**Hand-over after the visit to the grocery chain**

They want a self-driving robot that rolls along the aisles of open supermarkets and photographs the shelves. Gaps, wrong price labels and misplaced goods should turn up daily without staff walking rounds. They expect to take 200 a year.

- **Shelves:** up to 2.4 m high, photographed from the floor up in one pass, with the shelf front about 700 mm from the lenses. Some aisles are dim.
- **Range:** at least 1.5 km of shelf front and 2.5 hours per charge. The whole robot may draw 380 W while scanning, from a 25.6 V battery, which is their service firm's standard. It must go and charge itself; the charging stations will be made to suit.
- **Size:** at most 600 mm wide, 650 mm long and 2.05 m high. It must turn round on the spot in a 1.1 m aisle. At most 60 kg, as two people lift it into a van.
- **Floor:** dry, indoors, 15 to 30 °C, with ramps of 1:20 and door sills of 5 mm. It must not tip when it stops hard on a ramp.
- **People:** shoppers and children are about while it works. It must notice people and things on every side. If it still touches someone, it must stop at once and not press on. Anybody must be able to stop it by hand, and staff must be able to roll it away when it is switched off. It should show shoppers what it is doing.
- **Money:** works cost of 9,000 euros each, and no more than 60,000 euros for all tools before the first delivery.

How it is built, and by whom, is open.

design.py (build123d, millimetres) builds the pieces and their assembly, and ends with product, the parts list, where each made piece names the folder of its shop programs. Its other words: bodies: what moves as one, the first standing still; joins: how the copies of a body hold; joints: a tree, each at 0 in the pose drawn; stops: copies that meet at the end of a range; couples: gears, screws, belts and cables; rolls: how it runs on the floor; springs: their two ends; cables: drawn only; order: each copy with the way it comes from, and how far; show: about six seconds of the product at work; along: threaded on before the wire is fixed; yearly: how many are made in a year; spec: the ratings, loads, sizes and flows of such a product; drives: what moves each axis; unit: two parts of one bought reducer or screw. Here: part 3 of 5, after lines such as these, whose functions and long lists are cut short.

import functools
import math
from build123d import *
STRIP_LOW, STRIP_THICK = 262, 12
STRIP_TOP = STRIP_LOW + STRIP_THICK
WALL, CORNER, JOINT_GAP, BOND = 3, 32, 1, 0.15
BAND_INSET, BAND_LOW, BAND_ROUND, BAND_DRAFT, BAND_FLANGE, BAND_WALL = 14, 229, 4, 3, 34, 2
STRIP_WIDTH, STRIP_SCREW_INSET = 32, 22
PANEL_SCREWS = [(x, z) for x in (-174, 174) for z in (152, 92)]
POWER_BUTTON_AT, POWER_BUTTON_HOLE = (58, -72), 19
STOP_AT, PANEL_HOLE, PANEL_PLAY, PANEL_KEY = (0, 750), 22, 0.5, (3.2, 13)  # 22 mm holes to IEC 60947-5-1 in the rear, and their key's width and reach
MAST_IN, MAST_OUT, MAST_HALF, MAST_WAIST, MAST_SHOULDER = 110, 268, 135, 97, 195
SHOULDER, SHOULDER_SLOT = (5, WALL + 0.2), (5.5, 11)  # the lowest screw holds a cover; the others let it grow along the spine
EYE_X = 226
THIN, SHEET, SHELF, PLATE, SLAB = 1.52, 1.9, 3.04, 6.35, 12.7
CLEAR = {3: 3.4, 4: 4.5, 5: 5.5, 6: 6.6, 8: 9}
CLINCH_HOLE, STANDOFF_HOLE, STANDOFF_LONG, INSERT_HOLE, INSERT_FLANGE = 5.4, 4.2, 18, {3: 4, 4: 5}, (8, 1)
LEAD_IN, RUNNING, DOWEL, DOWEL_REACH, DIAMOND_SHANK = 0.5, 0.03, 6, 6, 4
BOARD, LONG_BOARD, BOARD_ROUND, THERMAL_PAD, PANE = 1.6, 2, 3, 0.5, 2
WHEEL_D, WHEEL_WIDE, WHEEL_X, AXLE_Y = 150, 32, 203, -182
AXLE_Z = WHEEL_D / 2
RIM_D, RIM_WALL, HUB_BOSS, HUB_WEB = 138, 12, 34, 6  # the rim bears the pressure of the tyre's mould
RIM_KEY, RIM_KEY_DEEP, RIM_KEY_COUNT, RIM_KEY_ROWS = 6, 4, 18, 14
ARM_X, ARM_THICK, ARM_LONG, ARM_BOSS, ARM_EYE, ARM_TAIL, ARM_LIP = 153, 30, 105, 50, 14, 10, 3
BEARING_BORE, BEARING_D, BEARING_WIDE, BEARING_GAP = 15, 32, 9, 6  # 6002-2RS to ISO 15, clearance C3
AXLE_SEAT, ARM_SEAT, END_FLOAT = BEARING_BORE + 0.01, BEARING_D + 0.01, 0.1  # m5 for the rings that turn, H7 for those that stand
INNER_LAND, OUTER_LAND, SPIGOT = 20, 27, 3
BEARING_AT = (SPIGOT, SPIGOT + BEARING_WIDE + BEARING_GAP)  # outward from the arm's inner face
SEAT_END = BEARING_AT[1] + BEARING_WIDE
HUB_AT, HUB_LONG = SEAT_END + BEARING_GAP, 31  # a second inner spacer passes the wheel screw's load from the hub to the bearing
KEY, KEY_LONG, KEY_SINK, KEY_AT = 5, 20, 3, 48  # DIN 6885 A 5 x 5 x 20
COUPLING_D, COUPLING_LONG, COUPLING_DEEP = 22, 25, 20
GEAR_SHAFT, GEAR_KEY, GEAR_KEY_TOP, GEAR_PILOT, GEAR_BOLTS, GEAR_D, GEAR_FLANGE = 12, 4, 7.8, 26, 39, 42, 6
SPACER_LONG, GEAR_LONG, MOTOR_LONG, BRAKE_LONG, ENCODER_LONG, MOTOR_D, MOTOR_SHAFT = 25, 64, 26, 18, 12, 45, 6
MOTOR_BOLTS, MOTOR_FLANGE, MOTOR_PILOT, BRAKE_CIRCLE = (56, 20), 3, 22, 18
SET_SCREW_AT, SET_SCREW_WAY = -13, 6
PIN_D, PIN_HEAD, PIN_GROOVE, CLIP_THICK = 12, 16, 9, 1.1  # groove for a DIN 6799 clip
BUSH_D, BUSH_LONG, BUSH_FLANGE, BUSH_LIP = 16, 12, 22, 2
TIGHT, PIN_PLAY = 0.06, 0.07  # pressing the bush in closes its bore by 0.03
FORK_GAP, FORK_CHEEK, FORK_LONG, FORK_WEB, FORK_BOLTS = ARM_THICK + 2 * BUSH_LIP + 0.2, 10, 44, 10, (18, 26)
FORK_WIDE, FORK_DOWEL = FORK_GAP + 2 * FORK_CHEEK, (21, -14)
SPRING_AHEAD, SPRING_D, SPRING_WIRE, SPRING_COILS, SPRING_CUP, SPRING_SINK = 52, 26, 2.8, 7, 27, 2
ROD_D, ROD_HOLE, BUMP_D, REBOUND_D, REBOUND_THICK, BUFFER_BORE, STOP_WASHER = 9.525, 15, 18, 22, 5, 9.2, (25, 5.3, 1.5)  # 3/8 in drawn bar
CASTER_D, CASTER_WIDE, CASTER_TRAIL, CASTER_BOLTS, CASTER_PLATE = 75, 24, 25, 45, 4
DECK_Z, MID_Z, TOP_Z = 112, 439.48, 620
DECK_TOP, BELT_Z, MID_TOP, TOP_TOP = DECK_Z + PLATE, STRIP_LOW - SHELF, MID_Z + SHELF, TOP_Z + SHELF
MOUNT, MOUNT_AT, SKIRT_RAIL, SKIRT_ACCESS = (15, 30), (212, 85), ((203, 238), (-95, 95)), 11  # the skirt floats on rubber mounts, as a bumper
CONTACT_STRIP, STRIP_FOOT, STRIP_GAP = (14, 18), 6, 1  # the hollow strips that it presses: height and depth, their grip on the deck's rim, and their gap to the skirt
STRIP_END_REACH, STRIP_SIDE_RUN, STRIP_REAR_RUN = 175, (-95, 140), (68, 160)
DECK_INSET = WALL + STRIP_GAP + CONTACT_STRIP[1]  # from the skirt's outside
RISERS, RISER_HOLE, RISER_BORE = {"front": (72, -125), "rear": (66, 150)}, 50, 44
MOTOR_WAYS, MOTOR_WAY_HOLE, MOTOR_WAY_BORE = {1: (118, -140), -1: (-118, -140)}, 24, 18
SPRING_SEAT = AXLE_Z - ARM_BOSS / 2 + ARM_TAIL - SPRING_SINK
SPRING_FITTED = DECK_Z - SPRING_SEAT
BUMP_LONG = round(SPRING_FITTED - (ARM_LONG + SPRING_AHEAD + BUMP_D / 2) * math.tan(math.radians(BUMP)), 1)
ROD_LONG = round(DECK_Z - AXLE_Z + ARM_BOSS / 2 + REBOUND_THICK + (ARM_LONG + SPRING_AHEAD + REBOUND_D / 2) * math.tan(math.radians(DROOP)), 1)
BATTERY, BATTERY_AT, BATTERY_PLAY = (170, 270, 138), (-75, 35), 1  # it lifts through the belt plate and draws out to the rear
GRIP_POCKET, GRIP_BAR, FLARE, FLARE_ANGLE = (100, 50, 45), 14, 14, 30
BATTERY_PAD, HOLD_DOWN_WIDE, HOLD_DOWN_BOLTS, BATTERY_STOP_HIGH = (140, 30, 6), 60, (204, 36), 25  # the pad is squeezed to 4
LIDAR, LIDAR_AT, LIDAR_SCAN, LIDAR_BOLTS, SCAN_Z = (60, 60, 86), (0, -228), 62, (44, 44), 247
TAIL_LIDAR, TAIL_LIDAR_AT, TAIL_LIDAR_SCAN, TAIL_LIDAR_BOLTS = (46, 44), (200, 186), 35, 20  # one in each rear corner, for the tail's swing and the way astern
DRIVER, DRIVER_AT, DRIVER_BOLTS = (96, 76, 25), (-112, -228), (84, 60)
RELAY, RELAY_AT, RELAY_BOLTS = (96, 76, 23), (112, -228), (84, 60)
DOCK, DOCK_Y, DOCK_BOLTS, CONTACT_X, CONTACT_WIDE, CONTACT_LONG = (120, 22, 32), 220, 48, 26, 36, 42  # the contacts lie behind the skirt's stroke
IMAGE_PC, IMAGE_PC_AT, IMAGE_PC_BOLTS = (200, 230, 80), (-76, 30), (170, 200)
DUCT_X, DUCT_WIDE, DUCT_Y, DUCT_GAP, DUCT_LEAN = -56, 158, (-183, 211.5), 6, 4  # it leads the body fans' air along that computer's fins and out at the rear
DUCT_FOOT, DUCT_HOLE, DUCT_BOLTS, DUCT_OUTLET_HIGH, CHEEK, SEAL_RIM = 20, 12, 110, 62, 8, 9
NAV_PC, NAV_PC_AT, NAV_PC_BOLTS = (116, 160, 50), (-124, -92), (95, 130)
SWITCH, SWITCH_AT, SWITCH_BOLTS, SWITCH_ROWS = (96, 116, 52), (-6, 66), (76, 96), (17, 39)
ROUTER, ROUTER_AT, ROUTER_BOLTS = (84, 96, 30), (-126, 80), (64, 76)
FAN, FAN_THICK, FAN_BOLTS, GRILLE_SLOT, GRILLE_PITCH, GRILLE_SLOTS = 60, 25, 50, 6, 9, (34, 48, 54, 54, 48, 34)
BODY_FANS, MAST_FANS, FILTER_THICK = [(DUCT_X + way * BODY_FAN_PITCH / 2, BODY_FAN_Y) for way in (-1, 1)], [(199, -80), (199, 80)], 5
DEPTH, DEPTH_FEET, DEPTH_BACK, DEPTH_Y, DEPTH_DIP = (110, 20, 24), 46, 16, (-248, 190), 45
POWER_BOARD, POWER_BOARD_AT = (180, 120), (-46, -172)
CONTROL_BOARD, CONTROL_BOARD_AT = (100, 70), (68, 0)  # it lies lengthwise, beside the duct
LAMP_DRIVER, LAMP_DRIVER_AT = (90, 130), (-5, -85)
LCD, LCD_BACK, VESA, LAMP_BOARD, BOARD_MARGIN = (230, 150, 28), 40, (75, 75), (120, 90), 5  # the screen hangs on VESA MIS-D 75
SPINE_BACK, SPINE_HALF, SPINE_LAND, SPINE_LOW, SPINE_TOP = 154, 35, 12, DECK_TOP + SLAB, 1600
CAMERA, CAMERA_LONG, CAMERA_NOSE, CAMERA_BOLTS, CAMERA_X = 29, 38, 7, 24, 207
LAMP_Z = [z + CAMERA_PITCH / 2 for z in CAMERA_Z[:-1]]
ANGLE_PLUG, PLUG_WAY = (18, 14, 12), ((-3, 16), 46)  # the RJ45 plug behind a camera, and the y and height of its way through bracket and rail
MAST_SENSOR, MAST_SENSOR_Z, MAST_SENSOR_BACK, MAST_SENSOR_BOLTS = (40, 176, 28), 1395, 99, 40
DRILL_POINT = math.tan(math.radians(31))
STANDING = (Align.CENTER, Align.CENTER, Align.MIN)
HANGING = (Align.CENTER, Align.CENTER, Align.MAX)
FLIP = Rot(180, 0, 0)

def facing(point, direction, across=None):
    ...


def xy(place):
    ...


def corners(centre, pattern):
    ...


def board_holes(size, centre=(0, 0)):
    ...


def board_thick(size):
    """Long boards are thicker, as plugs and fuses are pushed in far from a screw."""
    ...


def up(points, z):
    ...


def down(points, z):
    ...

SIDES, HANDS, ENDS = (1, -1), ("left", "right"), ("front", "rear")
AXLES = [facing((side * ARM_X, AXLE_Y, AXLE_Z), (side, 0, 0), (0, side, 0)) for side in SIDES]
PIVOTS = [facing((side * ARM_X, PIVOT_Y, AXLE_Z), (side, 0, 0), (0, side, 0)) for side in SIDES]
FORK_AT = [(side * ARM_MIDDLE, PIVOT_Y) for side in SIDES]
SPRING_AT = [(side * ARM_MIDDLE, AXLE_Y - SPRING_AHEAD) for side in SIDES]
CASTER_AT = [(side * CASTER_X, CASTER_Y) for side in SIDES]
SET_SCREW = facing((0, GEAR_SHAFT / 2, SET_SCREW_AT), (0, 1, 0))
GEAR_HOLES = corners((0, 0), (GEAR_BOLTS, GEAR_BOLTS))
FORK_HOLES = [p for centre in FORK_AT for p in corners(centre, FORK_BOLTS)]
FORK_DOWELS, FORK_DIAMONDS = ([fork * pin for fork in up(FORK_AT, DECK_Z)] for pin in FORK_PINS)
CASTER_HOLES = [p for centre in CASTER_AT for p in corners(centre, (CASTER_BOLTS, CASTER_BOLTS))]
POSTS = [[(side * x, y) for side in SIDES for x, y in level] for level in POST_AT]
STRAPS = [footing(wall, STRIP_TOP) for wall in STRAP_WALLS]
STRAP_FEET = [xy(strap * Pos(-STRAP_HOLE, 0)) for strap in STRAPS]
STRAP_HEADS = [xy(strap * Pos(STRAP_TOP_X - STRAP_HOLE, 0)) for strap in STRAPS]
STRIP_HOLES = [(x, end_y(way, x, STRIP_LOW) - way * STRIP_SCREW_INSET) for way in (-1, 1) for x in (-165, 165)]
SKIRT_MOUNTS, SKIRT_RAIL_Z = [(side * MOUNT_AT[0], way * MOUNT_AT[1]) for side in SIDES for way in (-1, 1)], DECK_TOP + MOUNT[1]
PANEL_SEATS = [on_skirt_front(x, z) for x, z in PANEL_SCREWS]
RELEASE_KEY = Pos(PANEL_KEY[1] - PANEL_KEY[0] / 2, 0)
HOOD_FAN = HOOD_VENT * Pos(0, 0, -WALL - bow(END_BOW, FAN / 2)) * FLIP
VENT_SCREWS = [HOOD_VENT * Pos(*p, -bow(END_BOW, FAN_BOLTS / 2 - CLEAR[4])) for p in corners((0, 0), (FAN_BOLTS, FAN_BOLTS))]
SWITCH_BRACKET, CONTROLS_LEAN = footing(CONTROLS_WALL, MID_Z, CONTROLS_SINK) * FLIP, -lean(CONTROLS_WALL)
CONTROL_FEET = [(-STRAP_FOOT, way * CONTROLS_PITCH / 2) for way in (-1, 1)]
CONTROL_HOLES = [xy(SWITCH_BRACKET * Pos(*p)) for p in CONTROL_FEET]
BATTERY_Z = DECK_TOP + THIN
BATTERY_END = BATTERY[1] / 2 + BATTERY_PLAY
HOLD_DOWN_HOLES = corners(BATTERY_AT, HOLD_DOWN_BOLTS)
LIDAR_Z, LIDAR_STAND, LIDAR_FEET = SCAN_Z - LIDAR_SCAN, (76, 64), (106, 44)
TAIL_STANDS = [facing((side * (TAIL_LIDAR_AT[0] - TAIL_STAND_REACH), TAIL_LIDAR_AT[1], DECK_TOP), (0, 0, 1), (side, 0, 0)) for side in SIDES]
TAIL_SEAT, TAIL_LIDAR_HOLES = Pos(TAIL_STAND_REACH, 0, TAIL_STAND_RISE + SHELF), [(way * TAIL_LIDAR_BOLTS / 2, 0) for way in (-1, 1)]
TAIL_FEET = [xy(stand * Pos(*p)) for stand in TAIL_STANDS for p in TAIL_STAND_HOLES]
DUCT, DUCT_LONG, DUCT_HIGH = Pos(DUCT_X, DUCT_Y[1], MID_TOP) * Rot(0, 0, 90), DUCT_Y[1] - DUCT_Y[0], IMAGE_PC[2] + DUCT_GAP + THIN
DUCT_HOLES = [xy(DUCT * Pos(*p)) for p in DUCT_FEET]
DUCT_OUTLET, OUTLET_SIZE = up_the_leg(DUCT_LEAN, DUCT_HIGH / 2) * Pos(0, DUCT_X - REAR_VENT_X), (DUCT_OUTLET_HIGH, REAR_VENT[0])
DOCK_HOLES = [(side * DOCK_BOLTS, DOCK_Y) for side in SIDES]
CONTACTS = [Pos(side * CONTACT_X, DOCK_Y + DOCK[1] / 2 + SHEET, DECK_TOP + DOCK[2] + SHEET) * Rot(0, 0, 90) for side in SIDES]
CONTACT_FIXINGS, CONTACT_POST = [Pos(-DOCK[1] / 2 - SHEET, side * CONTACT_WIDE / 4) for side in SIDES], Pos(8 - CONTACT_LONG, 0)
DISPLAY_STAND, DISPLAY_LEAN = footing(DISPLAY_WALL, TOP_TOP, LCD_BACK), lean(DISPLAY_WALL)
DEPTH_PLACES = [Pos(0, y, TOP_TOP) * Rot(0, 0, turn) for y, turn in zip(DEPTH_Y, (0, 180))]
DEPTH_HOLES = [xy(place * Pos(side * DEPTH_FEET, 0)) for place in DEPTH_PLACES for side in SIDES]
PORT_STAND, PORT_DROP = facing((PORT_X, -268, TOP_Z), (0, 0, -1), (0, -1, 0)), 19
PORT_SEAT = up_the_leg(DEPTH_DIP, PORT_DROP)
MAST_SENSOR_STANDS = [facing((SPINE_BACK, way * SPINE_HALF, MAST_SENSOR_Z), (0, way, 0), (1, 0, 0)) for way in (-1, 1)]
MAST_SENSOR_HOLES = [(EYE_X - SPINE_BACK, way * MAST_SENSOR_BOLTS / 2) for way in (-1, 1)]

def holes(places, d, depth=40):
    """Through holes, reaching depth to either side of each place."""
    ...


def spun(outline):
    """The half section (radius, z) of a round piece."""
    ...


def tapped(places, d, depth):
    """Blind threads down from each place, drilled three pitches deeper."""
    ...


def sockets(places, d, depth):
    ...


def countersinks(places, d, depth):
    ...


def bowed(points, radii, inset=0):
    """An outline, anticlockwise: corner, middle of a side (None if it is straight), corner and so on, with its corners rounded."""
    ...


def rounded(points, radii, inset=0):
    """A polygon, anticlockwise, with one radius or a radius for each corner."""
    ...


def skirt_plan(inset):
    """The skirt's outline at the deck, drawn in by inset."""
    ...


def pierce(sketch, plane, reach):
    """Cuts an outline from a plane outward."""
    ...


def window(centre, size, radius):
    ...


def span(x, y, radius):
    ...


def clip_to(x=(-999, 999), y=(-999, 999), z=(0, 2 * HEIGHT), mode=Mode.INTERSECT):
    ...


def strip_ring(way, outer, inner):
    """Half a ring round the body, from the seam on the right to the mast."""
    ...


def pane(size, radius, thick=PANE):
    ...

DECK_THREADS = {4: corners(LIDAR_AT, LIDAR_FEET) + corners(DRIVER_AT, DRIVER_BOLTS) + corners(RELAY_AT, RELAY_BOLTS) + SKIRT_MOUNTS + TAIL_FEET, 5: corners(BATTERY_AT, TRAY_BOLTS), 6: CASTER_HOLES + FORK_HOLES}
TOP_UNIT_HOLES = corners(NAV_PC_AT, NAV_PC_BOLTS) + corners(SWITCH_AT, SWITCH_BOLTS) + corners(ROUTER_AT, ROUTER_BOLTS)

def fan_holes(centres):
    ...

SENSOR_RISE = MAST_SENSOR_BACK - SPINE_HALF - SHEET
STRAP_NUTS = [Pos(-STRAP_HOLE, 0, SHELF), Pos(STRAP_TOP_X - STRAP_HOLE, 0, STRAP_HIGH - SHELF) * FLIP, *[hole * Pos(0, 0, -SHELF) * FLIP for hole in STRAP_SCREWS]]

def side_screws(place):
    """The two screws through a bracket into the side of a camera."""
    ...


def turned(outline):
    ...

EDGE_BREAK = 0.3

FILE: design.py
INNER_SPACER, OUTER_SPACER, WHEEL_WASHER = (INNER_LAND, BEARING_BORE + 0.1, BEARING_GAP), (BEARING_D - 0.1, OUTER_LAND, BEARING_GAP), (24, CLEAR[6], 3)  # outside, inside, length


def tube_outline(outside, inside, length):
    r, b, edge = outside / 2, inside / 2, EDGE_BREAK
    return [(b + edge, 0), (r - edge, 0), (r, edge), (r, length - edge), (r - edge, length), (b + edge, length), (b, length - edge), (b, edge)]


PIN_GRIP, PIN_GROOVE_WIDE, PIN_END, PIN_HEAD_THICK = FORK_WIDE + 0.2, CLIP_THICK + 0.2, 3, 3


def make_pivot_pin():
    r, groove, end = (PIN_D - PIN_PLAY) / 2, PIN_GRIP + PIN_GROOVE_WIDE, PIN_GRIP + PIN_GROOVE_WIDE + PIN_END
    return turned([(0, -PIN_HEAD_THICK), (PIN_HEAD / 2 - LEAD_IN, -PIN_HEAD_THICK), (PIN_HEAD / 2, LEAD_IN - PIN_HEAD_THICK), (PIN_HEAD / 2, 0), (r, 0), (r, PIN_GRIP),
                   (PIN_GROOVE / 2, PIN_GRIP), (PIN_GROOVE / 2, groove), (r, groove), (r, end - 1), (r - 1, end), (0, end)])


def make_pivot_bush():
    r, b = (BUSH_D + TIGHT) / 2, PIN_D / 2
    return turned([(b + LEAD_IN, -BUSH_LIP), (BUSH_FLANGE / 2, -BUSH_LIP), (BUSH_FLANGE / 2, 0), (r, 0), (r, BUSH_LONG - LEAD_IN), (r - LEAD_IN, BUSH_LONG),
                   (b + LEAD_IN, BUSH_LONG), (b, BUSH_LONG - LEAD_IN), (b, LEAD_IN - BUSH_LIP)])


AXLE_START, AXLE_END, AXLE_THREAD, GEAR_KEYWAY = SPIGOT - COUPLING_LONG, HUB_AT + HUB_LONG - 1, 16, 17
RUN_OUT, RUN_OUT_D = facing((COUPLING_D / 2, 0, AXLE_START + GEAR_KEYWAY), (1, 0, 0)), 5  # the blind keyway ends in a cross hole, where its chips break off


def make_axle():
    seat, hub, socket = AXLE_SEAT / 2, (BEARING_BORE - RUNNING) / 2, GEAR_SHAFT / 2
    with BuildPart() as axle:
        revolve(spun([(0, AXLE_START + COUPLING_DEEP), (socket, AXLE_START + COUPLING_DEEP), (socket, AXLE_START + LEAD_IN), (socket + LEAD_IN, AXLE_START), (COUPLING_D / 2 - LEAD_IN, AXLE_START),
                      (COUPLING_D / 2, AXLE_START + LEAD_IN), (COUPLING_D / 2, SPIGOT - 1), (INNER_LAND / 2, SPIGOT), (seat, SPIGOT), (seat, SEAT_END), (hub, SEAT_END + 1), (hub, AXLE_END - 1), (hub - 1, AXLE_END), (0, AXLE_END)]), Axis.Z)
        tapped([Pos(0, 0, AXLE_END)], 6, AXLE_THREAD)
        pierce(window((0, KEY_AT), (KEY, KEY_LONG), KEY / 2), Plane.YZ.offset(BEARING_BORE / 2 - KEY_SINK), KEY)
        clip_to((0, GEAR_KEY_TOP), (-GEAR_KEY / 2, GEAR_KEY / 2), (AXLE_START, AXLE_START + GEAR_KEYWAY), Mode.SUBTRACT)
        holes([RUN_OUT], RUN_OUT_D, COUPLING_D / 2)
        holes([SET_SCREW], 4, GEAR_SHAFT / 2)
    return axle.part


def make_inner_spacer():
    return turned(tube_outline(*INNER_SPACER))


def make_outer_spacer():
    return turned(tube_outline(*OUTER_SPACER))


def make_wheel_washer():
    return turned(tube_outline(*WHEEL_WASHER))


def flange_outline():
    return window((0, 0), (ARM_BOSS, ARM_BOSS), 6)


SPIGOT_D, SPIGOT_LONG = BEARING_D - RUNNING, SPIGOT - END_FLOAT


def make_motor_spacer():
    with BuildPart() as spacer:
        extrude(flange_outline(), -SPACER_LONG)
        revolve(spun([(0, 0), (SPIGOT_D / 2, 0), (SPIGOT_D / 2, SPIGOT_LONG - LEAD_IN), (SPIGOT_D / 2 - LEAD_IN, SPIGOT_LONG), (0, SPIGOT_LONG)]), Axis.Z)
        holes([Pos()], GEAR_PILOT)
        countersinks([Pos(0, 0, -SPACER_LONG) * FLIP], GEAR_PILOT + 2 * LEAD_IN, LEAD_IN)
        holes(up(GEAR_HOLES, 0), CLEAR[4])
        holes([SET_SCREW * Pos(0, 0, 12)], SET_SCREW_WAY, 12)
    return spacer.part


RIM_AT = WHEEL_X - WHEEL_WIDE / 2 - ARM_X - HUB_AT
RIM_END, HUB_KEYWAY, HUB_HOLES = RIM_AT + WHEEL_WIDE, BEARING_BORE / 2 + 2.3, (37, 5, 25)  # keyway to DIN 6885; radius, count and size of the lightening holes
RIM_KEYS = [Rot(0, 0, 360 * k / RIM_KEY_COUNT) * facing((RIM_D / 2, 0, (WHEEL_WIDE + (-1) ** k * RIM_KEY_ROWS) / 2), (1, 0, 0)) for k in range(RIM_KEY_COUNT)]


def rim_key():
    """A blind hole in the rim that the tyre fills, so that it can neither creep round nor walk off."""
    r = RIM_KEY / 2
    with BuildPart(mode=Mode.PRIVATE) as key:
        revolve(spun([(0, 1), (r, 1), (r, -RIM_KEY_DEEP), (0, -RIM_KEY_DEEP - r * DRILL_POINT)]), Axis.Z)
    return key.part


def make_wheel_hub():
    bore, rim = BEARING_BORE / 2, RIM_D / 2
    with BuildPart() as hub:
        revolve(spun([(bore + LEAD_IN, 0), (HUB_BOSS / 2 - RIM_AT, 0), (HUB_BOSS / 2, RIM_AT), (rim - LEAD_IN, RIM_AT), (rim, RIM_AT + LEAD_IN), (rim, RIM_END - LEAD_IN),
                      (rim - LEAD_IN, RIM_END), (rim - RIM_WALL, RIM_END), (rim - RIM_WALL, RIM_AT + HUB_WEB), (HUB_BOSS / 2, RIM_AT + HUB_WEB), (HUB_BOSS / 2, HUB_LONG), (bore, HUB_LONG), (bore, LEAD_IN)]), Axis.Z)
        holes(PolarLocations(*HUB_HOLES[:2]).locations, HUB_HOLES[2])
        clip_to((0, HUB_KEYWAY), (-KEY / 2, KEY / 2), (0, HUB_LONG), Mode.SUBTRACT)
        key = rim_key()
        with Locations((0, 0, RIM_AT)), Locations(*RIM_KEYS):
            add(key, mode=Mode.SUBTRACT)
    return hub.part


TYRE_CROWN = 0.8


def make_tyre():
    rim, shoulder = RIM_D / 2, WHEEL_D / 2 - TYRE_CROWN
    with BuildPart() as tyre:
        revolve(Plane.XZ * bowed([(rim, 0), None, (shoulder, 0), (WHEEL_D / 2, WHEEL_WIDE / 2), (shoulder, WHEEL_WIDE), None, (rim, WHEEL_WIDE), None], (0, 3, 3, 0)), Axis.Z)
        key = rim_key()
        with Locations(*RIM_KEYS):
            add(key)
    return tyre.part


ROD_THREAD, ROD_LEAD_IN = 16, 1


def make_stop_rod():
    r = ROD_D / 2
    with BuildPart() as rod:
        revolve(spun([(0, 0), (r - ROD_LEAD_IN, 0), (r, ROD_LEAD_IN), (r, ROD_LONG - ROD_LEAD_IN), (r - ROD_LEAD_IN, ROD_LONG), (0, ROD_LONG)]), Axis.Z)
        tapped([FLIP, Pos(0, 0, ROD_LONG)], 5, ROD_THREAD)
    return rod.part


def ring(outside, inside, length):
    with BuildPart() as tube:
        Cylinder(outside / 2, length, align=STANDING)
        Hole(inside / 2)
    return tube.part


def make_bump_buffer():
    return ring(BUMP_D, BUFFER_BORE, BUMP_LONG)

def make_rebound_buffer():
    return ring(REBOUND_D, BUFFER_BORE, REBOUND_THICK)


def make_spring():
    return ring(SPRING_D, SPRING_D - 2 * SPRING_WIRE, SPRING_FITTED)


# ======== Circuit boards; each lists its plugs by their places on the board

POWER_PLUGS = {"battery": (-66, 20), "dock": (-70, -50), "drives": (-42, -50), "lamps": (-16, -50), "image": (10, -50), "network": (36, -50), "navigation": (62, -50),
               "control": (66, 22), "router": (44, 22), "lidar": (32, 22), "button": (-72, 52), "gauge": (44, 52), "bus": (66, 52)}
CONTROL_PLUGS = {"supply": (-32, 28), "driver": (-12, 28), "relay": (8, 28), "computer": (28, 28), "bus": (-43, 0), "front strip": (-32, -28), "rear strip": (-12, -28),
                 "fan 1": (8, -28), "fan 2": (42, 10), "fan 3": (28, -28), "fan 4": (42, -10), "fan 5": (18, -28)}
LAMP_DRIVER_PLUGS = {"supply": (-30, -44), "computer": (-34, 44), **{k: (34, 45 - 18 * k) for k in range(len(LAMP_Z))}}
LAMP_PLUG, BOARD_HOLE = (-44, -36), 3.2


def bare_board(size, thick=None):
    with BuildPart() as board:
        extrude(window((0, 0), size, BOARD_ROUND), thick or board_thick(size))
        holes(up(board_holes(size), 0), BOARD_HOLE)
    return board.part


def make_power_board():
    return bare_board(POWER_BOARD)


def make_control_board():
    return bare_board(CONTROL_BOARD)


def make_lamp_driver():
    return bare_board(LAMP_DRIVER)


def make_lamp_board():
    return bare_board(LAMP_BOARD)


def make_thermal_pad():
    return bare_board(LAMP_BOARD, THERMAL_PAD)


# ======== Standard parts

CAP_HEAD, BUTTON_HEAD, HEX_KEY = {3: 5.5, 4: 7, 5: 8.5, 6: 10, 8: 13}, {3: 5.7, 4: 7.6, 5: 9.5, 6: 10.5}, {3: 2.5, 4: 3, 5: 4, 6: 5, 8: 6}


@functools.cache
def screw(name):
    standard, size = name.split(" M")
    d, length = map(int, size.split("x"))
    r, tip = d / 2, 0.12 * d
    if standard == "ISO4762":
        top, key = d, HEX_KEY[d]
        head = [(r, 0), (CAP_HEAD[d] / 2, 0), (CAP_HEAD[d] / 2, 0.9 * d), (0.45 * CAP_HEAD[d], d)]
    elif standard == "ISO7380":
        top, key, rim = 0.55 * d, 0.63 * d, BUTTON_HEAD[d] / 2
        head = [(r, 0), (rim, 0), (rim, 0.15 * top), (0.8 * rim, 0.65 * top), (0.45 * rim, top)]
    else:
        top, key = 0, 0.66 * d
        head = [(r, -0.62 * d), (1.12 * d, 0)]
    with BuildPart() as bolt:
        revolve(spun([(0, -length), (r - tip, -length), (r, tip - length), *head, (0, top)]), Axis.Z)
        with BuildSketch(Plane.XY.offset(top)):
            RegularPolygon(key / 2, 6, major_radius=False)
        extrude(amount=-0.35 * d, mode=Mode.SUBTRACT)
    return bolt.part


def clinch_nut():
    return turned([(2, -0.9), (CLINCH_HOLE / 2, -0.9), (CLINCH_HOLE / 2, 0), (3.95, 0), (3.95, 2), (2, 2)])


def lock_nut():
    with BuildPart() as nut:
        with BuildSketch():
            RegularPolygon(3.5, 6, major_radius=False)
        extrude(amount=3.2)
        Cylinder(3.3, 5, align=STANDING)
        Hole(2)
    return nut.part


def insert(d, length):
    return turned([(d / 2, -length), (INSERT_HOLE[d] / 2, -length), (INSERT_HOLE[d] / 2, 0), (d / 2, 0)])


FLANGED_INSERT_LONG = 7


def flanged_insert():
    """The plate bears on its flange, so that the screw can't draw it out of the plastic."""
    r, (d, thick) = INSERT_HOLE[4] / 2, INSERT_FLANGE
    return turned([(2, -FLANGED_INSERT_LONG), (r, -FLANGED_INSERT_LONG), (r, -thick), (d / 2, -thick), (d / 2, 0), (2, 0)])


def dowel(length):
    return turned([(0, 0), (2.4, 0), (DOWEL / 2, 0.6), (DOWEL / 2, length - 0.6), (2.4, length), (0, length)])


def diamond_pin():
    """Relieved along x where it stands out, so that the pitch of its pair of holes needn't be exact."""
    shank, head, top = DIAMOND_SHANK / 2 + 0.01, DOWEL / 2 - 0.01, 2 * DOWEL_REACH  # n6 and g6
    with BuildPart() as pin:
        revolve(spun([(0, 0), (shank - 0.4, 0), (shank, 0.4), (shank, DOWEL_REACH), (head, DOWEL_REACH), (head, top - 0.6), (head - 0.6, top), (0, top)]), Axis.Z)
        with BuildSketch(Plane.XY.offset(DOWEL_REACH)):
            Circle(DOWEL)
            Polygon((2.6, 0), (0, 3.8), (-2.6, 0), (0, -3.8), align=None, mode=Mode.SUBTRACT)
        extrude(amount=DOWEL_REACH, mode=Mode.SUBTRACT)
    return pin.part


SHOULDER_THREAD = 5


def shoulder_screw():
    r, long = SHOULDER[0] / 2, SHOULDER[1]
    with BuildPart() as bolt:
        revolve(spun([(0, -SHOULDER_THREAD), (1.5, -SHOULDER_THREAD), (2, 0.5 - SHOULDER_THREAD), (2, 0), (r, 0), (r, long), (4.5, long), (4.5, long + 1.5), (3.8, long + 2.2), (0, long + 2.2)]), Axis.Z)
        with BuildSketch(Plane.XY.offset(long + 2.2)):
            RegularPolygon(1.25, 6, major_radius=False)
        extrude(amount=-1.8, mode=Mode.SUBTRACT)
    return bolt.part


MOUNT_THREAD = 6


def rubber_mount():
    r, high = MOUNT[0] / 2, MOUNT[1]
    return turned([(0, -MOUNT_THREAD), (2, -MOUNT_THREAD), (2, 0), (r, 0), (r, high), (2, high), (2, high - MOUNT_THREAD), (0, high - MOUNT_THREAD)])


def e_clip():
    with BuildPart() as clip:
        add(ring(18.5, PIN_GROOVE, CLIP_THICK))
        clip_to((0, 20), (-3.9, 3.9), mode=Mode.SUBTRACT)
    return clip.part


def parallel_key():
    return pane((KEY, KEY_LONG), KEY / 2, KEY)


WASHER_THICK, LOCK_THICK, CONE_THICK, TERMINAL_THICK, TERMINAL_END, GUARD_WIRE = 0.8, 0.7, 1, 0.8, (0, -16, 3.2), 1.6


def ring_terminal():
    _, y, z = TERMINAL_END
    with BuildPart() as terminal:
        with BuildSketch():
            Circle(5)
            add(span((-2, 2), (y, 0), 0.5))
            Circle(2.15, mode=Mode.SUBTRACT)
        extrude(amount=TERMINAL_THICK)
        with Locations(facing(TERMINAL_END, (0, 1, 0))):
            Cylinder(z - 0.1, 8, align=STANDING)
    return terminal.part


def fan_guard():
    with BuildPart() as guard:
        with BuildSketch():
            for radius in range(28, 0, -7):
                Circle(radius)
                Circle(radius - GUARD_WIRE, mode=Mode.SUBTRACT)
            for turn in (45, -45):
                Rectangle(FAN_BOLTS * math.sqrt(2), GUARD_WIRE, rotation=turn)
            with Locations(*fan_holes([(0, 0)])):
                Circle(4)
                Circle(CLEAR[4] / 2, mode=Mode.SUBTRACT)
        extrude(amount=GUARD_WIRE)
    return guard.part


def bushing(hole, bore, thick):
    return turned([(bore / 2, -thick - 2), (hole / 2, -thick - 2), (hole / 2, 0), (hole / 2 + 3, 0), (hole / 2 + 3, 2), (bore / 2 + 1, 2), (bore / 2, 1)])


# ======== Bought units, modelled by their outsides

GEAR_END, MOTOR_END, BRAKE_END, ENCODER_END = (-sum((GEAR_LONG, MOTOR_LONG, BRAKE_LONG, ENCODER_LONG)[:k]) for k in (1, 2, 3, 4))
SHAFT_ROOM, PINION_AT = MOTOR_SHAFT / 2 + 0.05, -49
MOTOR_HOLES = corners((0, 0), MOTOR_BOLTS)
BRAKE_HOLES = [xy(Rot(0, 0, 90 + 120 * k) * Pos(BRAKE_CIRCLE, 0)) for k in range(3)]


SOCKET, SOCKET_RISE = (10, 8), 3
CAN_SOCKETS = [facing((MOTOR_D / 2, 0, z), (1, 0, 0), (0, 1, 0)) for z in (GEAR_END - MOTOR_LONG / 2, MOTOR_END - BRAKE_LONG / 2, BRAKE_END - ENCODER_LONG / 2)]


def lead_sockets(*places):
    """The keyed sockets in which a unit's leads end."""
    with Locations(*places):
        Box(*SOCKET, 2 * SOCKET_RISE)


def eared_flange(z, thick):
    for size, radius in (((MOTOR_D, MOTOR_D), MOTOR_D / 2), ([pitch + 9 for pitch in MOTOR_BOLTS], 4)):
        extrude(Plane.XY.offset(z) * window((0, 0), size, radius), thick)


def gearhead():
    r = GEAR_SHAFT / 2 + 0.03
    with BuildPart() as case:
        extrude(flange_outline(), -GEAR_FLANGE)
        holes(up(GEAR_HOLES, 0), CLEAR[4], GEAR_FLANGE)
        Cylinder(GEAR_D / 2, GEAR_LONG, align=HANGING)
        Cylinder((GEAR_PILOT - RUNNING) / 2, 2, align=STANDING)
        eared_flange(GEAR_END, GEAR_FLANGE)
        holes(up(MOTOR_HOLES, GEAR_END), 3, GEAR_FLANGE)
        revolve(spun([(0, 2), (r, 2), (r, -14), (17, -14), (17, GEAR_END + 4), (4, GEAR_END + 4), (4, GEAR_END + 2.5), (MOTOR_PILOT / 2, GEAR_END + 2.5), (MOTOR_PILOT / 2, GEAR_END), (0, GEAR_END)]), Axis.Z, mode=Mode.SUBTRACT)
    return case.part


def gearhead_output():
    r = GEAR_SHAFT / 2 - 0.01
    with BuildPart() as output:
        revolve(spun([(0, 21), (r - LEAD_IN, 21), (r, 21 - LEAD_IN), (r, -14.1), (16.9, -14.1), (16.9, PINION_AT + 0.1), (0, PINION_AT + 0.1)]), Axis.Z)
        extrude(Plane.YZ * window((0, 12), (GEAR_KEY, 14), GEAR_KEY / 2), GEAR_KEY_TOP - 0.3)
    return output.part


def on_motor_shaft(d, front, back, hub=2):
    """A disc with its hub, bored for the motor's shaft."""
    bore = MOTOR_SHAFT / 2
    return turned([(bore, front), (bore + 2, front), (bore + 2, front - hub), (d / 2, front - hub), (d / 2, back), (bore, back)])


def gearhead_input():
    return on_motor_shaft(14, PINION_AT, GEAR_END + 4.1)


def can(front, back, room):
    """A housing round the motor's shaft, with room for what turns in it."""
    r = MOTOR_D / 2
    return turned([(r - 0.5, back), (r, back + 0.5), (r, front), (SHAFT_ROOM, front), (SHAFT_ROOM, front - 2), (room / 2, front - 2), (room / 2, back + 2), (SHAFT_ROOM, back + 2), (SHAFT_ROOM, back)])


def motor_stator():
    with BuildPart() as stator:
        eared_flange(GEAR_END - MOTOR_FLANGE, MOTOR_FLANGE)
        with Locations((0, 0, GEAR_END)):
            Cylinder((MOTOR_PILOT - RUNNING) / 2, 2, align=STANDING)
            Cylinder(MOTOR_D / 2 - 1, MOTOR_FLANGE, align=HANGING, mode=Mode.SUBTRACT)
        add(can(GEAR_END, MOTOR_END, 25))
        holes([Pos(0, 0, GEAR_END)], 2 * SHAFT_ROOM, 3)
        holes(up(MOTOR_HOLES, GEAR_END), CLEAR[3], MOTOR_FLANGE)
        sockets(down(BRAKE_HOLES, MOTOR_END), 3, UNIT_THREAD)
        lead_sockets(CAN_SOCKETS[0])
    return stator.part


def motor_rotor():
    """Its tail ends in the bore of the encoder's cover, where the pin of a press reaches it."""
    r, tail = MOTOR_SHAFT / 2, ENCODER_END + 1
    return turned([(0, PINION_AT - 1), (r - 0.3, PINION_AT - 1), (r, PINION_AT - 1.3), (r, GEAR_END - 2.1), (12, GEAR_END - 2.1), (12, MOTOR_END + 2.1), (r, MOTOR_END + 2.1), (r, tail + 0.3), (r - 0.3, tail), (0, tail)])


def rear_can(front, back, inlet):
    with BuildPart() as case:
        add(can(front, back, 29))
        holes(up(BRAKE_HOLES, front), CLEAR[3])
        lead_sockets(inlet)
    return case.part


def brake():
    return rear_can(MOTOR_END, BRAKE_END, CAN_SOCKETS[1])


def brake_disc():
    return on_motor_shaft(28, MOTOR_END - 2.1, BRAKE_END + 2.1, 10)


def encoder():
    return rear_can(BRAKE_END, ENCODER_END, CAN_SOCKETS[2])


def code_disc():
    return on_motor_shaft(26, BRAKE_END - 2.1, BRAKE_END - 8, 5)


def set_screw():
    with BuildPart() as grub:
        Cylinder(2, 5, align=HANGING)
        with BuildSketch():
            RegularPolygon(1, 6, major_radius=False)
        extrude(amount=-2, mode=Mode.SUBTRACT)
    return grub.part


CASTER_AXLE, CASTER_RACE = (0, CASTER_TRAIL, CASTER_D / 2 - DECK_Z), 12


def caster_plate():
    with BuildPart() as plate:
        extrude(window((0, 0), (CASTER_BOLTS + 16, CASTER_BOLTS + 16), 6), -CASTER_PLATE)
        holes(up(corners((0, 0), (CASTER_BOLTS, CASTER_BOLTS)), 0), CLEAR[6])
        revolve(spun([(0, 0), (20, 0), (20, -CASTER_RACE + 0.1), (5, -CASTER_RACE + 0.1), (5, -CASTER_RACE - 12.1), (8, -CASTER_RACE - 12.1), (8, -CASTER_RACE - 15), (0, -CASTER_RACE - 15)]), Axis.Z)
    return plate.part


def caster_fork():
    _, y, z = CASTER_AXLE
    inner = CASTER_WIDE / 2 + 1
    with BuildPart() as fork:
        extrude(Plane.YZ * rounded([(-18, -CASTER_RACE), (-18, -36), (y - 6, z - 9), (y + 10, z - 9), (y + 10, -36), (18, -CASTER_RACE)], (0, 10, 6, 6, 10, 0)), inner + 2.5, both=True)
        clip_to((-inner, inner), z=(-DECK_Z, -CASTER_RACE - 12), mode=Mode.SUBTRACT)
        with Locations((0, 0, -CASTER_RACE)):
            Cylinder(20, 6, align=HANGING)
        with Locations(CASTER_AXLE):
            Cylinder(4, 2 * inner + 7, rotation=(0, 90, 0))
        holes([Pos()], 10.1, 30)
    return fork.part


def caster_wheel():
    half = CASTER_WIDE / 2
    with BuildPart() as wheel:
        points = [(4.03, -half - 0.9), (9, -half - 0.9), (12, -half + 4), (26, -half + 4), (28, -half), (CASTER_D / 2, -half)]
        revolve(Plane.XZ * rounded(points + [(r, -z) for r, z in points[::-1]], (0, 0, 0, 0, 0, 6, 6, 0, 0, 0, 0, 0)), Axis.Z)
    return wheel.part


PLUG, UNIT_THREAD = (12, 12, 6), 8
SOCKETS = {  # plugs on the top of each unit
    "battery": {"out": (68, 70), "gauge": (68, -70), "release": (68, 105)},
    "driver": {"supply": (24, -20), "control": (4, -20), "release": (-16, -20), "stop": (24, 0), **{(side, k): (side * (6 + 12 * k), 20) for side in SIDES for k in range(3)}},
    "relay": {name: (x, y) for name, (x, y) in zip(("supply", "drives", "driver", "lidar", "rear right", "right", "right lidar", "stop", "rear left", "left lidar", "reset", "control", "left", "front"),
                                                    [(x, y) for x in range(-27, 28, 18) for y in range(27, -28, -18)])},
    "image": {"supply": (80, 85), "network": (80, -70)},
    "navigation": {name: (x, y) for name, (x, y) in zip(("display", "supply", "lidar", "port", "control", "front", "lamps", "mast", "ranger", "head", "rear", "network", "router"),
                                                         [(x, y) for y in range(-66, 67, 22) for x in (20, 42)])},
    "switch": {"supply": (25, 40), "image": (25, -40), "navigation": (-30, -40)},
    "router": {"supply": (26, 10), "navigation": (20, -32)}}
SWITCH_PORTS = [(-45 + 18 * k, z) for z in SWITCH_ROWS for k in range(6)]


def plugs(unit, level):
    with Locations(*up(SOCKETS[unit].values(), level)):
        Box(PLUG[0] - 1, *PLUG[1:], align=STANDING)


def cased(unit, size, bolts, fins=0):
    """A unit in a metal case that is screwed down from below."""
    with BuildPart() as case:
        extrude(window((0, 0), size[:2], 6), size[2])
        sockets(down(corners((0, 0), bolts), 0), 4, UNIT_THREAD)
        plugs(unit, size[2])
        if fins:
            with Locations(*[(10 - size[0] / 2 + 10 * k, 0, size[2]) for k in range(fins)]):
                Box(6, 2 * size[1], 12, align=HANGING, mode=Mode.SUBTRACT)
        if unit == "switch":
            with Locations(*[(size[0] / 2, y, z) for y, z in SWITCH_PORTS]):
                Box(2 * PLUG[2], *PLUG[:2])
        if unit == "router":  # WiFi and LTE aerials
            with Locations((-28, -30, size[2]), (-28, 30, size[2])):
                Cylinder(5, 130, align=STANDING)
    return case.part


def flanged(unit, size, bolts):
    with BuildPart() as case:
        extrude(window((0, 0), size[:2], 4), 4)
        extrude(window((0, 0), (bolts[0] - 12, size[1]), 3), size[2])
        holes(up(corners((0, 0), bolts), 0), CLEAR[4])
        plugs(unit, size[2])
    return case.part


def battery():
    with BuildPart() as pack:
        Box(*BATTERY, align=STANDING)
        chamfer(pack.edges(), 3)
        for way in (-1, 1):  # a sunk handle at each end
            half, end, top = GRIP_POCKET[0] / 2, way * BATTERY[1] / 2, BATTERY[2]
            clip_to((-half, half), (end, end - way * GRIP_POCKET[1]), (top - GRIP_POCKET[2], top), Mode.SUBTRACT)
            with Locations((0, end - way * (3 + GRIP_BAR / 2), top - 3 - GRIP_BAR / 2)):
                Cylinder(GRIP_BAR / 2, GRIP_POCKET[0], rotation=(0, 90, 0))
        plugs("battery", BATTERY[2])
    return pack.part


LIDAR_SOCKETS = {name: facing((x, LIDAR[1] / 2, z), (0, 1, 0), (1, 0, 0)) for name, x, z in (("data", -16, 20), ("fields", 0, 29), ("supply", 16, 38))}
DEPTH_SOCKET = facing((-DEPTH[0] / 2, 0, DEPTH[2] / 2), (-1, 0, 0), (0, 1, 0))
MAST_SENSOR_SOCKET = facing((0, MAST_SENSOR[1] / 2, MAST_SENSOR[2] / 2), (0, 1, 0), (1, 0, 0))
RANGER_SOCKET, HEAD_SOCKET = (facing((x, CAMERA / 2 - SOCKET_RISE + 1, z), (0, 1, 0), (1, 0, 0)) for x, z in ((-15, 6), (-21, -8)))
LCD_SOCKET = facing((-80, -30, 0), (0, 0, -1), (1, 0, 0))


def lcd():
    with BuildPart() as screen:
        extrude(window((0, 0), LCD[:2], 4), LCD[2])
        sockets(down(corners((0, 0), VESA), 0), 4, UNIT_THREAD)
        lead_sockets(LCD_SOCKET)
    return screen.part


def lidar():
    with BuildPart() as scanner:
        extrude(window((0, 0), LIDAR[:2], 6), 48)
        revolve(spun([(0, 48), (28, 48), (26, LIDAR[2] - 12), (28, LIDAR[2] - 12), (28, LIDAR[2] - 2), (26, LIDAR[2]), (0, LIDAR[2])]), Axis.Z)
        sockets(down(corners((0, 0), LIDAR_BOLTS), 0), 3, UNIT_THREAD)
        lead_sockets(*LIDAR_SOCKETS.values())
    return scanner.part


TAIL_SOCKET = facing((-TAIL_LIDAR[0] / 2, 0, 12), (-1, 0, 0), (0, 1, 0))


def tail_lidar():
    r, high = TAIL_LIDAR[0] / 2, TAIL_LIDAR[1]
    with BuildPart() as scanner:
        revolve(spun([(0, 0), (r, 0), (r, high - 18), (r - 3, high - 18), (r - 5, high - 2), (r - 7, high), (0, high)]), Axis.Z)
        sockets(down(TAIL_LIDAR_HOLES, 0), 3, UNIT_THREAD)
        lead_sockets(TAIL_SOCKET)
    return scanner.part


def depth_screws():
    return [Pos(side * DEPTH_FEET, 0) * FLIP for side in SIDES] + [facing((side * DEPTH_BACK, DEPTH[1] / 2, DEPTH[2] / 2), (0, 1, 0)) for side in SIDES]


def depth_sensor():
    with BuildPart() as sensor:
        extrude(Plane.XZ * window((0, DEPTH[2] / 2), DEPTH[::2], 4), DEPTH[1] / 2, both=True)
        sockets([facing((x, -DEPTH[1] / 2, DEPTH[2] / 2), (0, -1, 0)) for x in (-6, 6)], 10, 1)
        sockets(depth_screws(), 3, UNIT_THREAD)
        lead_sockets(DEPTH_SOCKET)
    return sensor.part


def mast_sensor_screws():
    return down([(0, y) for _, y in MAST_SENSOR_HOLES], 0)


def mast_sensor():
    with BuildPart() as sensor:
        extrude(window((0, 0), MAST_SENSOR[:2], 8), MAST_SENSOR[2])
        sockets(up([(0, y) for y in (-68, -20, 20, 68)], MAST_SENSOR[2]), 14, 1)
        sockets(mast_sensor_screws(), 4, UNIT_THREAD)
        lead_sockets(MAST_SENSOR_SOCKET)
    return sensor.part


def camera_screws():
    return [at * Pos(0, 0, -SHEET) for at in side_screws(Pos())]


def camera(lens_d, lens_long, inlet=None, all_round=False):
    """A 29 x 29 machine-vision body with a C-mount lens, looking along x; an angled plug stands in its back, unless its socket is at the side."""
    with BuildPart() as body:
        with Locations((CAMERA_NOSE - CAMERA_LONG / 2, 0, 0)):
            Box(CAMERA_LONG, CAMERA, CAMERA)
        chamfer(body.edges().filter_by(Axis.X), 1.5)
        neck = min(lens_d, 25.4) / 2
        outline = [(0, 0), (neck, 0), (neck, 4), (lens_d / 2 + 0.5, 5), (lens_d / 2 + 0.5, lens_long), (lens_d / 2 - 2, lens_long), (lens_d / 2 - 3, lens_long - 2), (0, lens_long - 1)]
        with Locations(facing((CAMERA_NOSE, 0, 0), (1, 0, 0))):
            add(turned(outline))
        if all_round:
            with Locations(Pos(-CAMERA_BOLTS / 2, 0, CAMERA / 2), facing((8 - CAMERA_BOLTS / 2, CAMERA / 2, 0), (0, 1, 0))):
                Cylinder(5, 5, align=STANDING)
        sockets(camera_screws(), 3, UNIT_THREAD)
        if inlet:
            lead_sockets(inlet)
        else:
            with Locations((CAMERA_NOSE - CAMERA_LONG, 0, 0)):
                Box(*ANGLE_PLUG, align=(Align.MAX, Align.MIN, Align.CENTER))
    return body.part


def fan():
    with BuildPart() as frame:
        extrude(window((0, 0), (FAN, FAN), 4), FAN_THICK)
        Hole(FAN / 2 - 2)
        holes(up(fan_holes([(0, 0)]), 0), CLEAR[4])
        Cylinder(13, FAN_THICK - 2, align=STANDING)
        with PolarLocations(20, 7), Locations(Pos(0, 0, FAN_THICK / 2) * Rot(40, 0, 0)):
            Box(17, 18, 1.2)
    return frame.part


def led_tape(way):
    with BuildPart() as tape:
        extrude(strip_ring(way, STRIP_WIDTH + 0.05, STRIP_WIDTH + 2), STRIP_THICK - 2, dir=(0, 0, 1))
    return tape.part


CONTACT_RUNS = {"front": ((-STRIP_END_REACH, STRIP_END_REACH), (-400, 0)), "rear": (STRIP_REAR_RUN, (0, 400)), "side": ((0, 400), STRIP_SIDE_RUN)}


def contact_strip(run):
    """Its foot grips the deck's rim; its hollow nose switches after 1.5 and gives 13 in all."""
    high = CONTACT_STRIP[0]
    with BuildPart() as strip:
        extrude(skirt_plan(WALL + STRIP_GAP), high / 2, both=True)
        fillet(strip.edges().filter_by(Axis.Z, reverse=True), high / 2 - 2)
        extrude(skirt_plan(DECK_INSET), PLATE / 2, both=True, mode=Mode.SUBTRACT)
        extrude(skirt_plan(DECK_INSET + STRIP_FOOT), high, both=True, mode=Mode.SUBTRACT)
        clip_to(*CONTACT_RUNS[run], (-high, high))
    return strip.part


PANEL_NUT, PANEL_BODY = 5, 45
PANEL_SOCKET = Pos(0, 0, -PANEL_BODY) * FLIP


def panel_unit(d, knob):
    """A switch that stands on its panel at z = 0; knob: its outline above the panel, bezel included."""
    with BuildPart(mode=Mode.PRIVATE) as switch:
        revolve(spun([(0, -PANEL_BODY), (d / 2 - 2, -PANEL_BODY), (d / 2 - 2, -16), (d / 2, -16), (d / 2, 0), *knob]), Axis.Z)
        lead_sockets(PANEL_SOCKET)
    return switch.part


def panel_nut(d):
    with BuildPart() as nut:
        with BuildSketch():
            RegularPolygon(d / 2 + 3, 6, major_radius=False)
        extrude(amount=PANEL_NUT)
        Hole(d / 2)
    return nut.part


def power_button():
    return panel_unit(POWER_BUTTON_HOLE, [(12.5, 0), (12.5, 1), (11, 2), (8, 2), (8, 1.5), (0, 1.5)])


def stop_button():
    return panel_unit(PANEL_HOLE, [(15, 0), (15, 8), (9, 9), (9, 16), (20, 18), (20, 24), (14, 29), (0, 30)])


def main_switch():
    with BuildPart() as switch:
        add(panel_unit(PANEL_HOLE, [(18, 0), (18, 4), (14, 6), (0, 6)]))
        extrude(window((0, 0), (32, 8), 4), 16)
        extrude(span((0, PANEL_KEY[1] - 0.2), (0.1 - PANEL_KEY[0] / 2, PANEL_KEY[0] / 2 - 0.1), 0.3), -THIN)  # the key that takes its torque
    return switch.part


def release_button():
    """A key switch, with its key drawn out."""
    with BuildPart() as switch:
        add(panel_unit(PANEL_HOLE, [(14, 0), (14, 8), (12, 10), (7, 10), (7, 11), (0, 11)]))
        clip_to((-0.8, 0.8), (-4, 4), (3, 11), Mode.SUBTRACT)
        with Locations(RELEASE_KEY):  # the peg that takes its torque
            Cylinder(PANEL_KEY[0] / 2 - 0.1, WALL - 0.5, align=HANGING)
    return switch.part


def reset_button():
    return panel_unit(PANEL_HOLE, [(14, 0), (14, 5), (10.5, 6), (10.5, 9), (0, 9)])


# ======== Where each copy stands

def on_axles(z, turn=Pos()):
    return [axle * Pos(0, 0, z) * turn for axle in AXLES]


def on_face(y, z, depth, turn=Pos()):
    return facing((MAST_OUT - depth, y, z), (-1, 0, 0), (0, 1, 0)) * turn


def lifted(places, z):
    return [at * Pos(0, 0, z) for at in places]


def behind(places, depth):
    return [at * Pos(0, 0, -depth) * FLIP for at in places]


GEARMOTORS = on_axles(-SPACER_LONG)
MOTORS = [at * Rot(0, 0, 180 * (side < 0)) for at, side in zip(GEARMOTORS, SIDES)]  # their sockets look to the rear
GEARHEAD, MOTOR, BRAKE, ENCODER = ("Gearhead", "Gearhead output", "Gearhead input"), ("Motor stator", "Motor rotor"), ("Brake", "Brake disc"), ("Encoder", "Code disc")
TABS = [seat * Pos(0, 0, -WALL - 0.3) * Rot(0, 0, 180 * (x < 0)) for seat, (x, _) in zip(PANEL_SEATS, PANEL_SCREWS)]
TERMINALS = [contact * CONTACT_POST for contact in CONTACTS]
ON_STANDOFFS = STANDOFF_LONG - SHELF
BOARDS = {"Power board": (Pos(*POWER_BOARD_AT, STRIP_LOW + ON_STANDOFFS), POWER_BOARD), "Control board": (Pos(*CONTROL_BOARD_AT, MID_TOP + ON_STANDOFFS) * Rot(0, 0, 90), CONTROL_BOARD),
          "Lamp driver": (Pos(*LAMP_DRIVER_AT, TOP_TOP + ON_STANDOFFS), LAMP_DRIVER)}
BOARD_POSTS = [at * Pos(*p) for at, size in BOARDS.values() for p in board_holes(size)]
PORT_SENSOR = PORT_STAND * PORT_SEAT * facing((-DEPTH[2] / 2, 0, DEPTH[1] / 2), (1, 0, 0), (0, -1, 0))
MAST_SENSORS = [stand * Pos(EYE_X - SPINE_BACK, 0, SENSOR_RISE + SHEET) * Rot(0, 0, turn) for stand, turn in zip(MAST_SENSOR_STANDS, (180, 0))]
FANS = up(MAST_FANS, STRIP_LOW) + up(BODY_FANS, MID_TOP)
FAN_FEET = [at * Pos(*p) for at in FANS for p in fan_holes([(0, 0)])]
TAIL_LIDARS = [stand * TAIL_SEAT for stand in TAIL_STANDS]
POST_LEVELS = list(zip(POSTS, (DECK_TOP, STRIP_LOW, MID_TOP), (BELT_Z, MID_Z, TOP_Z), (PLATE, SHELF, SHELF)))
WIDE_CAMERA, ZOOM_CAMERA = 3, 4
HERE, HANDED = [Pos()], [Pos(), Rot(0, 180, 0)]
ROD_END, STRIP_LEVEL = DECK_Z - ROD_LONG, Pos(0, 0, DECK_Z + PLATE / 2)

PLACES = {
    "Deck": [Pos(0, 0, DECK_Z)],
    "Motor bushing": up(MOTOR_WAYS.values(), DECK_TOP),
    "Left arm": AXLES[:1], "Right arm": AXLES[1:],
    "Pivot bush": [pivot * at for pivot in PIVOTS for at in (Pos(), Pos(0, 0, ARM_THICK) * FLIP)],
    "Pivot fork": up(FORK_AT, AXLE_Z),
    "Pivot pin": [pivot * Pos(0, 0, (ARM_THICK + FORK_WIDE) / 2) * FLIP for pivot in PIVOTS],
    "Pivot clip": [pivot * Pos(0, 0, (ARM_THICK + FORK_WIDE) / 2 - PIN_GRIP - 0.1 - CLIP_THICK) * Rot(0, 0, 90) for pivot in PIVOTS],
    "Fork dowel": lifted(FORK_DOWELS, -DOWEL_REACH), "Fork pin": lifted(FORK_DIAMONDS, -DOWEL_REACH), "Fork screw": down(FORK_HOLES, DECK_Z - FORK_WEB),
    "Bearing outer ring": [axle * Pos(0, 0, z) for axle in AXLES for z in BEARING_AT],
    "Bearing inner ring": [axle * Pos(0, 0, z) for axle in AXLES for z in BEARING_AT],
    "Outer spacer": on_axles(SPIGOT + BEARING_WIDE), "Inner spacer": [axle * Pos(0, 0, z + BEARING_WIDE) for axle in AXLES for z in BEARING_AT],
    "Axle": AXLES,
    "Wheel key": on_axles(KEY_AT, Plane.YZ.offset(BEARING_BORE / 2 - KEY_SINK).location),
    "Wheel hub": on_axles(HUB_AT), "Tyre": on_axles(HUB_AT + RIM_AT),
    "Wheel washer": on_axles(HUB_AT + HUB_LONG),
    "Lock washer": on_axles(HUB_AT + HUB_LONG + WHEEL_WASHER[2]), "Wheel screw": on_axles(HUB_AT + HUB_LONG + WHEEL_WASHER[2] + LOCK_THICK),
    "Motor spacer": AXLES,
    **{name: GEARMOTORS for name in GEARHEAD}, **{name: MOTORS for name in MOTOR + BRAKE + ENCODER},
    "Motor screw": [motor * at for motor in GEARMOTORS for at in down(MOTOR_HOLES, GEAR_END - MOTOR_FLANGE)],
    "Brake screw": [motor * at for motor in MOTORS for at in down(BRAKE_HOLES, ENCODER_END)],
    "Set screw": on_axles(0, SET_SCREW * Pos(0, 0, 5 - 0.01)),
    "Gearhead screw": [motor * at for motor in GEARMOTORS for at in down(GEAR_HOLES, -GEAR_FLANGE)],
    "Left spring": up(SPRING_AT[:1], SPRING_SEAT), "Right spring": up(SPRING_AT[1:], SPRING_SEAT),
    "Stop rod": up(SPRING_AT, ROD_END), "Rebound buffer": up(SPRING_AT, ROD_END), "Bump buffer": up(SPRING_AT, DECK_Z - BUMP_LONG),
    "Stop rod screw": up(SPRING_AT, DECK_TOP), "Stop washer": down(SPRING_AT, ROD_END), "Stop screw": down(SPRING_AT, ROD_END - STOP_WASHER[2]),
    "Caster plate": up(CASTER_AT, DECK_Z), "Caster fork": up(CASTER_AT, DECK_Z),
    "Caster wheel": [at * Pos(CASTER_AXLE) * Rot(0, 90, 0) for at in up(CASTER_AT, DECK_Z)],
    "Caster screw": down(CASTER_HOLES, DECK_Z - CASTER_PLATE),

    "Battery tray": up([BATTERY_AT], DECK_TOP), "Battery": up([BATTERY_AT], BATTERY_Z), "Battery pad": up([BATTERY_AT], STRIP_LOW - BATTERY_PAD[2]),
    "Battery strap": up([BATTERY_AT], STRIP_LOW), "Hold-down screw": up(HOLD_DOWN_HOLES, STRIP_LOW + SHELF), "Hold-down nut": down(HOLD_DOWN_HOLES, BELT_Z),
    "Battery stop": [Pos(*BATTERY_AT, BATTERY_Z) * Rot(0, 0, turn) * Pos(-BATTERY_END, 0) for turn in (90, -90)],
    "Battery screw": up(DECK_THREADS[5], BATTERY_Z + THIN),
    "Lidar stand": up([LIDAR_AT], DECK_TOP), "Lidar": up([LIDAR_AT], LIDAR_Z),
    "Lidar screw": down(corners(LIDAR_AT, LIDAR_BOLTS), LIDAR_Z - SHEET), "Lidar stand screw": up(corners(LIDAR_AT, LIDAR_FEET), DECK_TOP + SHEET),
    "Tail stand": TAIL_STANDS, "Tail lidar": TAIL_LIDARS,
    "Tail lidar screw": [unit * at for unit in TAIL_LIDARS for at in down(TAIL_LIDAR_HOLES, -SHELF)], "Tail stand screw": up(TAIL_FEET, DECK_TOP + SHELF),

    "Motor driver": up([DRIVER_AT], DECK_TOP), "Safety relay": up([RELAY_AT], DECK_TOP),
    "Driver screw": up(corners(DRIVER_AT, DRIVER_BOLTS) + corners(RELAY_AT, RELAY_BOLTS), DECK_TOP + 4),
    "Dock block": [Pos(0, DOCK_Y, DECK_TOP)], "Dock contact": CONTACTS,
    "Dock block screw": down(DOCK_HOLES, DECK_Z), "Contact screw": [contact * at for contact in CONTACTS for at in CONTACT_FIXINGS], "Terminal nut": behind(TERMINALS, SHEET),
    "Ring terminal": TERMINALS, "Terminal washer": lifted(TERMINALS, TERMINAL_THICK), "Terminal screw": lifted(TERMINALS, TERMINAL_THICK + CONE_THICK),
    "Front contact strip": [STRIP_LEVEL], **{f"{run} contact strip": [STRIP_LEVEL * turn for turn in HANDED] for run in ("Rear", "Side")},
    "Skirt mount": up(SKIRT_MOUNTS, DECK_TOP), "Mount screw": up(SKIRT_MOUNTS, SKIRT_RAIL_Z + SHELF),
    "Skirt rail": [Pos(0, 0, SKIRT_RAIL_Z + SHELF / 2) * turn * Pos(0, 0, -SHELF / 2) for turn in HANDED],

    "Short post": up(POSTS[0], DECK_TOP), "Long post": up(POSTS[1], STRIP_LOW) + up(POSTS[2], MID_TOP),
    "Post screw": [at for points, low, high, under in POST_LEVELS for at in down(points, low - under) + up(points, high + SHELF)],
    "Belt plate": [Pos(0, 0, BELT_Z)], "Middle shelf": [Pos(0, 0, MID_Z)], "Top shelf": [Pos(0, 0, TOP_Z)],
    "Riser bushing": [at for z in (STRIP_LOW, MID_TOP, TOP_TOP) for at in up(RISERS.values(), z)],
    "Dark band": HERE, "Front light strip": [Pos(0, 0, STRIP_LOW)], "Rear light strip": [Pos(0, 0, STRIP_LOW)],
    "Front LED tape": [Pos(0, 0, STRIP_LOW + 1)], "Rear LED tape": [Pos(0, 0, STRIP_LOW + 1)],
    "Cover strap": STRAPS, "Strap nut": [strap * at for strap in STRAPS for at in STRAP_NUTS],
    "Strip screw": down(STRAP_FEET + STRIP_HOLES, BELT_Z - BAND_WALL), "Strip washer": up(STRIP_HOLES, STRIP_TOP), "Strip nut": up(STRIP_HOLES, STRIP_TOP + WASHER_THICK),
    "Strap screw": [Pos(x, y, TOP_TOP + SHEET * (x > 0)) for x, y in STRAP_HEADS],
    **{name: [at] for name, (at, _) in BOARDS.items()},
    "Standoff": lifted(BOARD_POSTS, -STANDOFF_LONG), "Board screw": [at * Pos(*p, board_thick(size)) for at, size in BOARDS.values() for p in board_holes(size)],
    "Fan": [*FANS, HOOD_FAN], "Fan guard": lifted([*FANS, HOOD_FAN], FAN_THICK), "Fan screw": lifted(FAN_FEET, FAN_THICK + GUARD_WIRE), "Fan nut": behind(FAN_FEET, SHELF), "Fan filter": down(MAST_FANS, BELT_Z),
    "Vent screw": VENT_SCREWS, "Vent nut": [HOOD_FAN * at for at in up(fan_holes([(0, 0)]), FAN_THICK + GUARD_WIRE)],
    "Air duct": [DUCT], "Duct nut": up(DUCT_HOLES, MID_TOP + THIN), "Duct screw": down(DUCT_HOLES, MID_Z), "Duct seal": [DUCT * DUCT_OUTLET],
    "Duct cheek": [facing((DUCT_X + side * (DUCT_WIDE - CHEEK) / 2 - CHEEK / 2, 0, MID_TOP), (1, 0, 0), (0, 1, 0)) for side in SIDES],
    "Switch bracket": [SWITCH_BRACKET], "Switch bracket nut": [SWITCH_BRACKET * at for at in up(CONTROL_FEET, SHEET)], "Switch bracket screw": up(CONTROL_HOLES, MID_TOP),
    "Image computer": [Pos(*IMAGE_PC_AT, MID_TOP) * Rot(0, 0, 180)], "Navigation computer": up([NAV_PC_AT], TOP_TOP), "Network switch": up([SWITCH_AT], TOP_TOP), "Radio router": up([ROUTER_AT], TOP_TOP),
    "Computer screw": down(corners(IMAGE_PC_AT, IMAGE_PC_BOLTS), MID_Z) + down(TOP_UNIT_HOLES, TOP_Z),
    "Depth sensor": [*DEPTH_PLACES, PORT_SENSOR],
    "Depth sensor screw": down(DEPTH_HOLES, TOP_Z) + [PORT_SENSOR * at for at in lifted(depth_screws()[2:], SHEET)],
    "Port stand": [PORT_STAND], "Display stand": [DISPLAY_STAND],
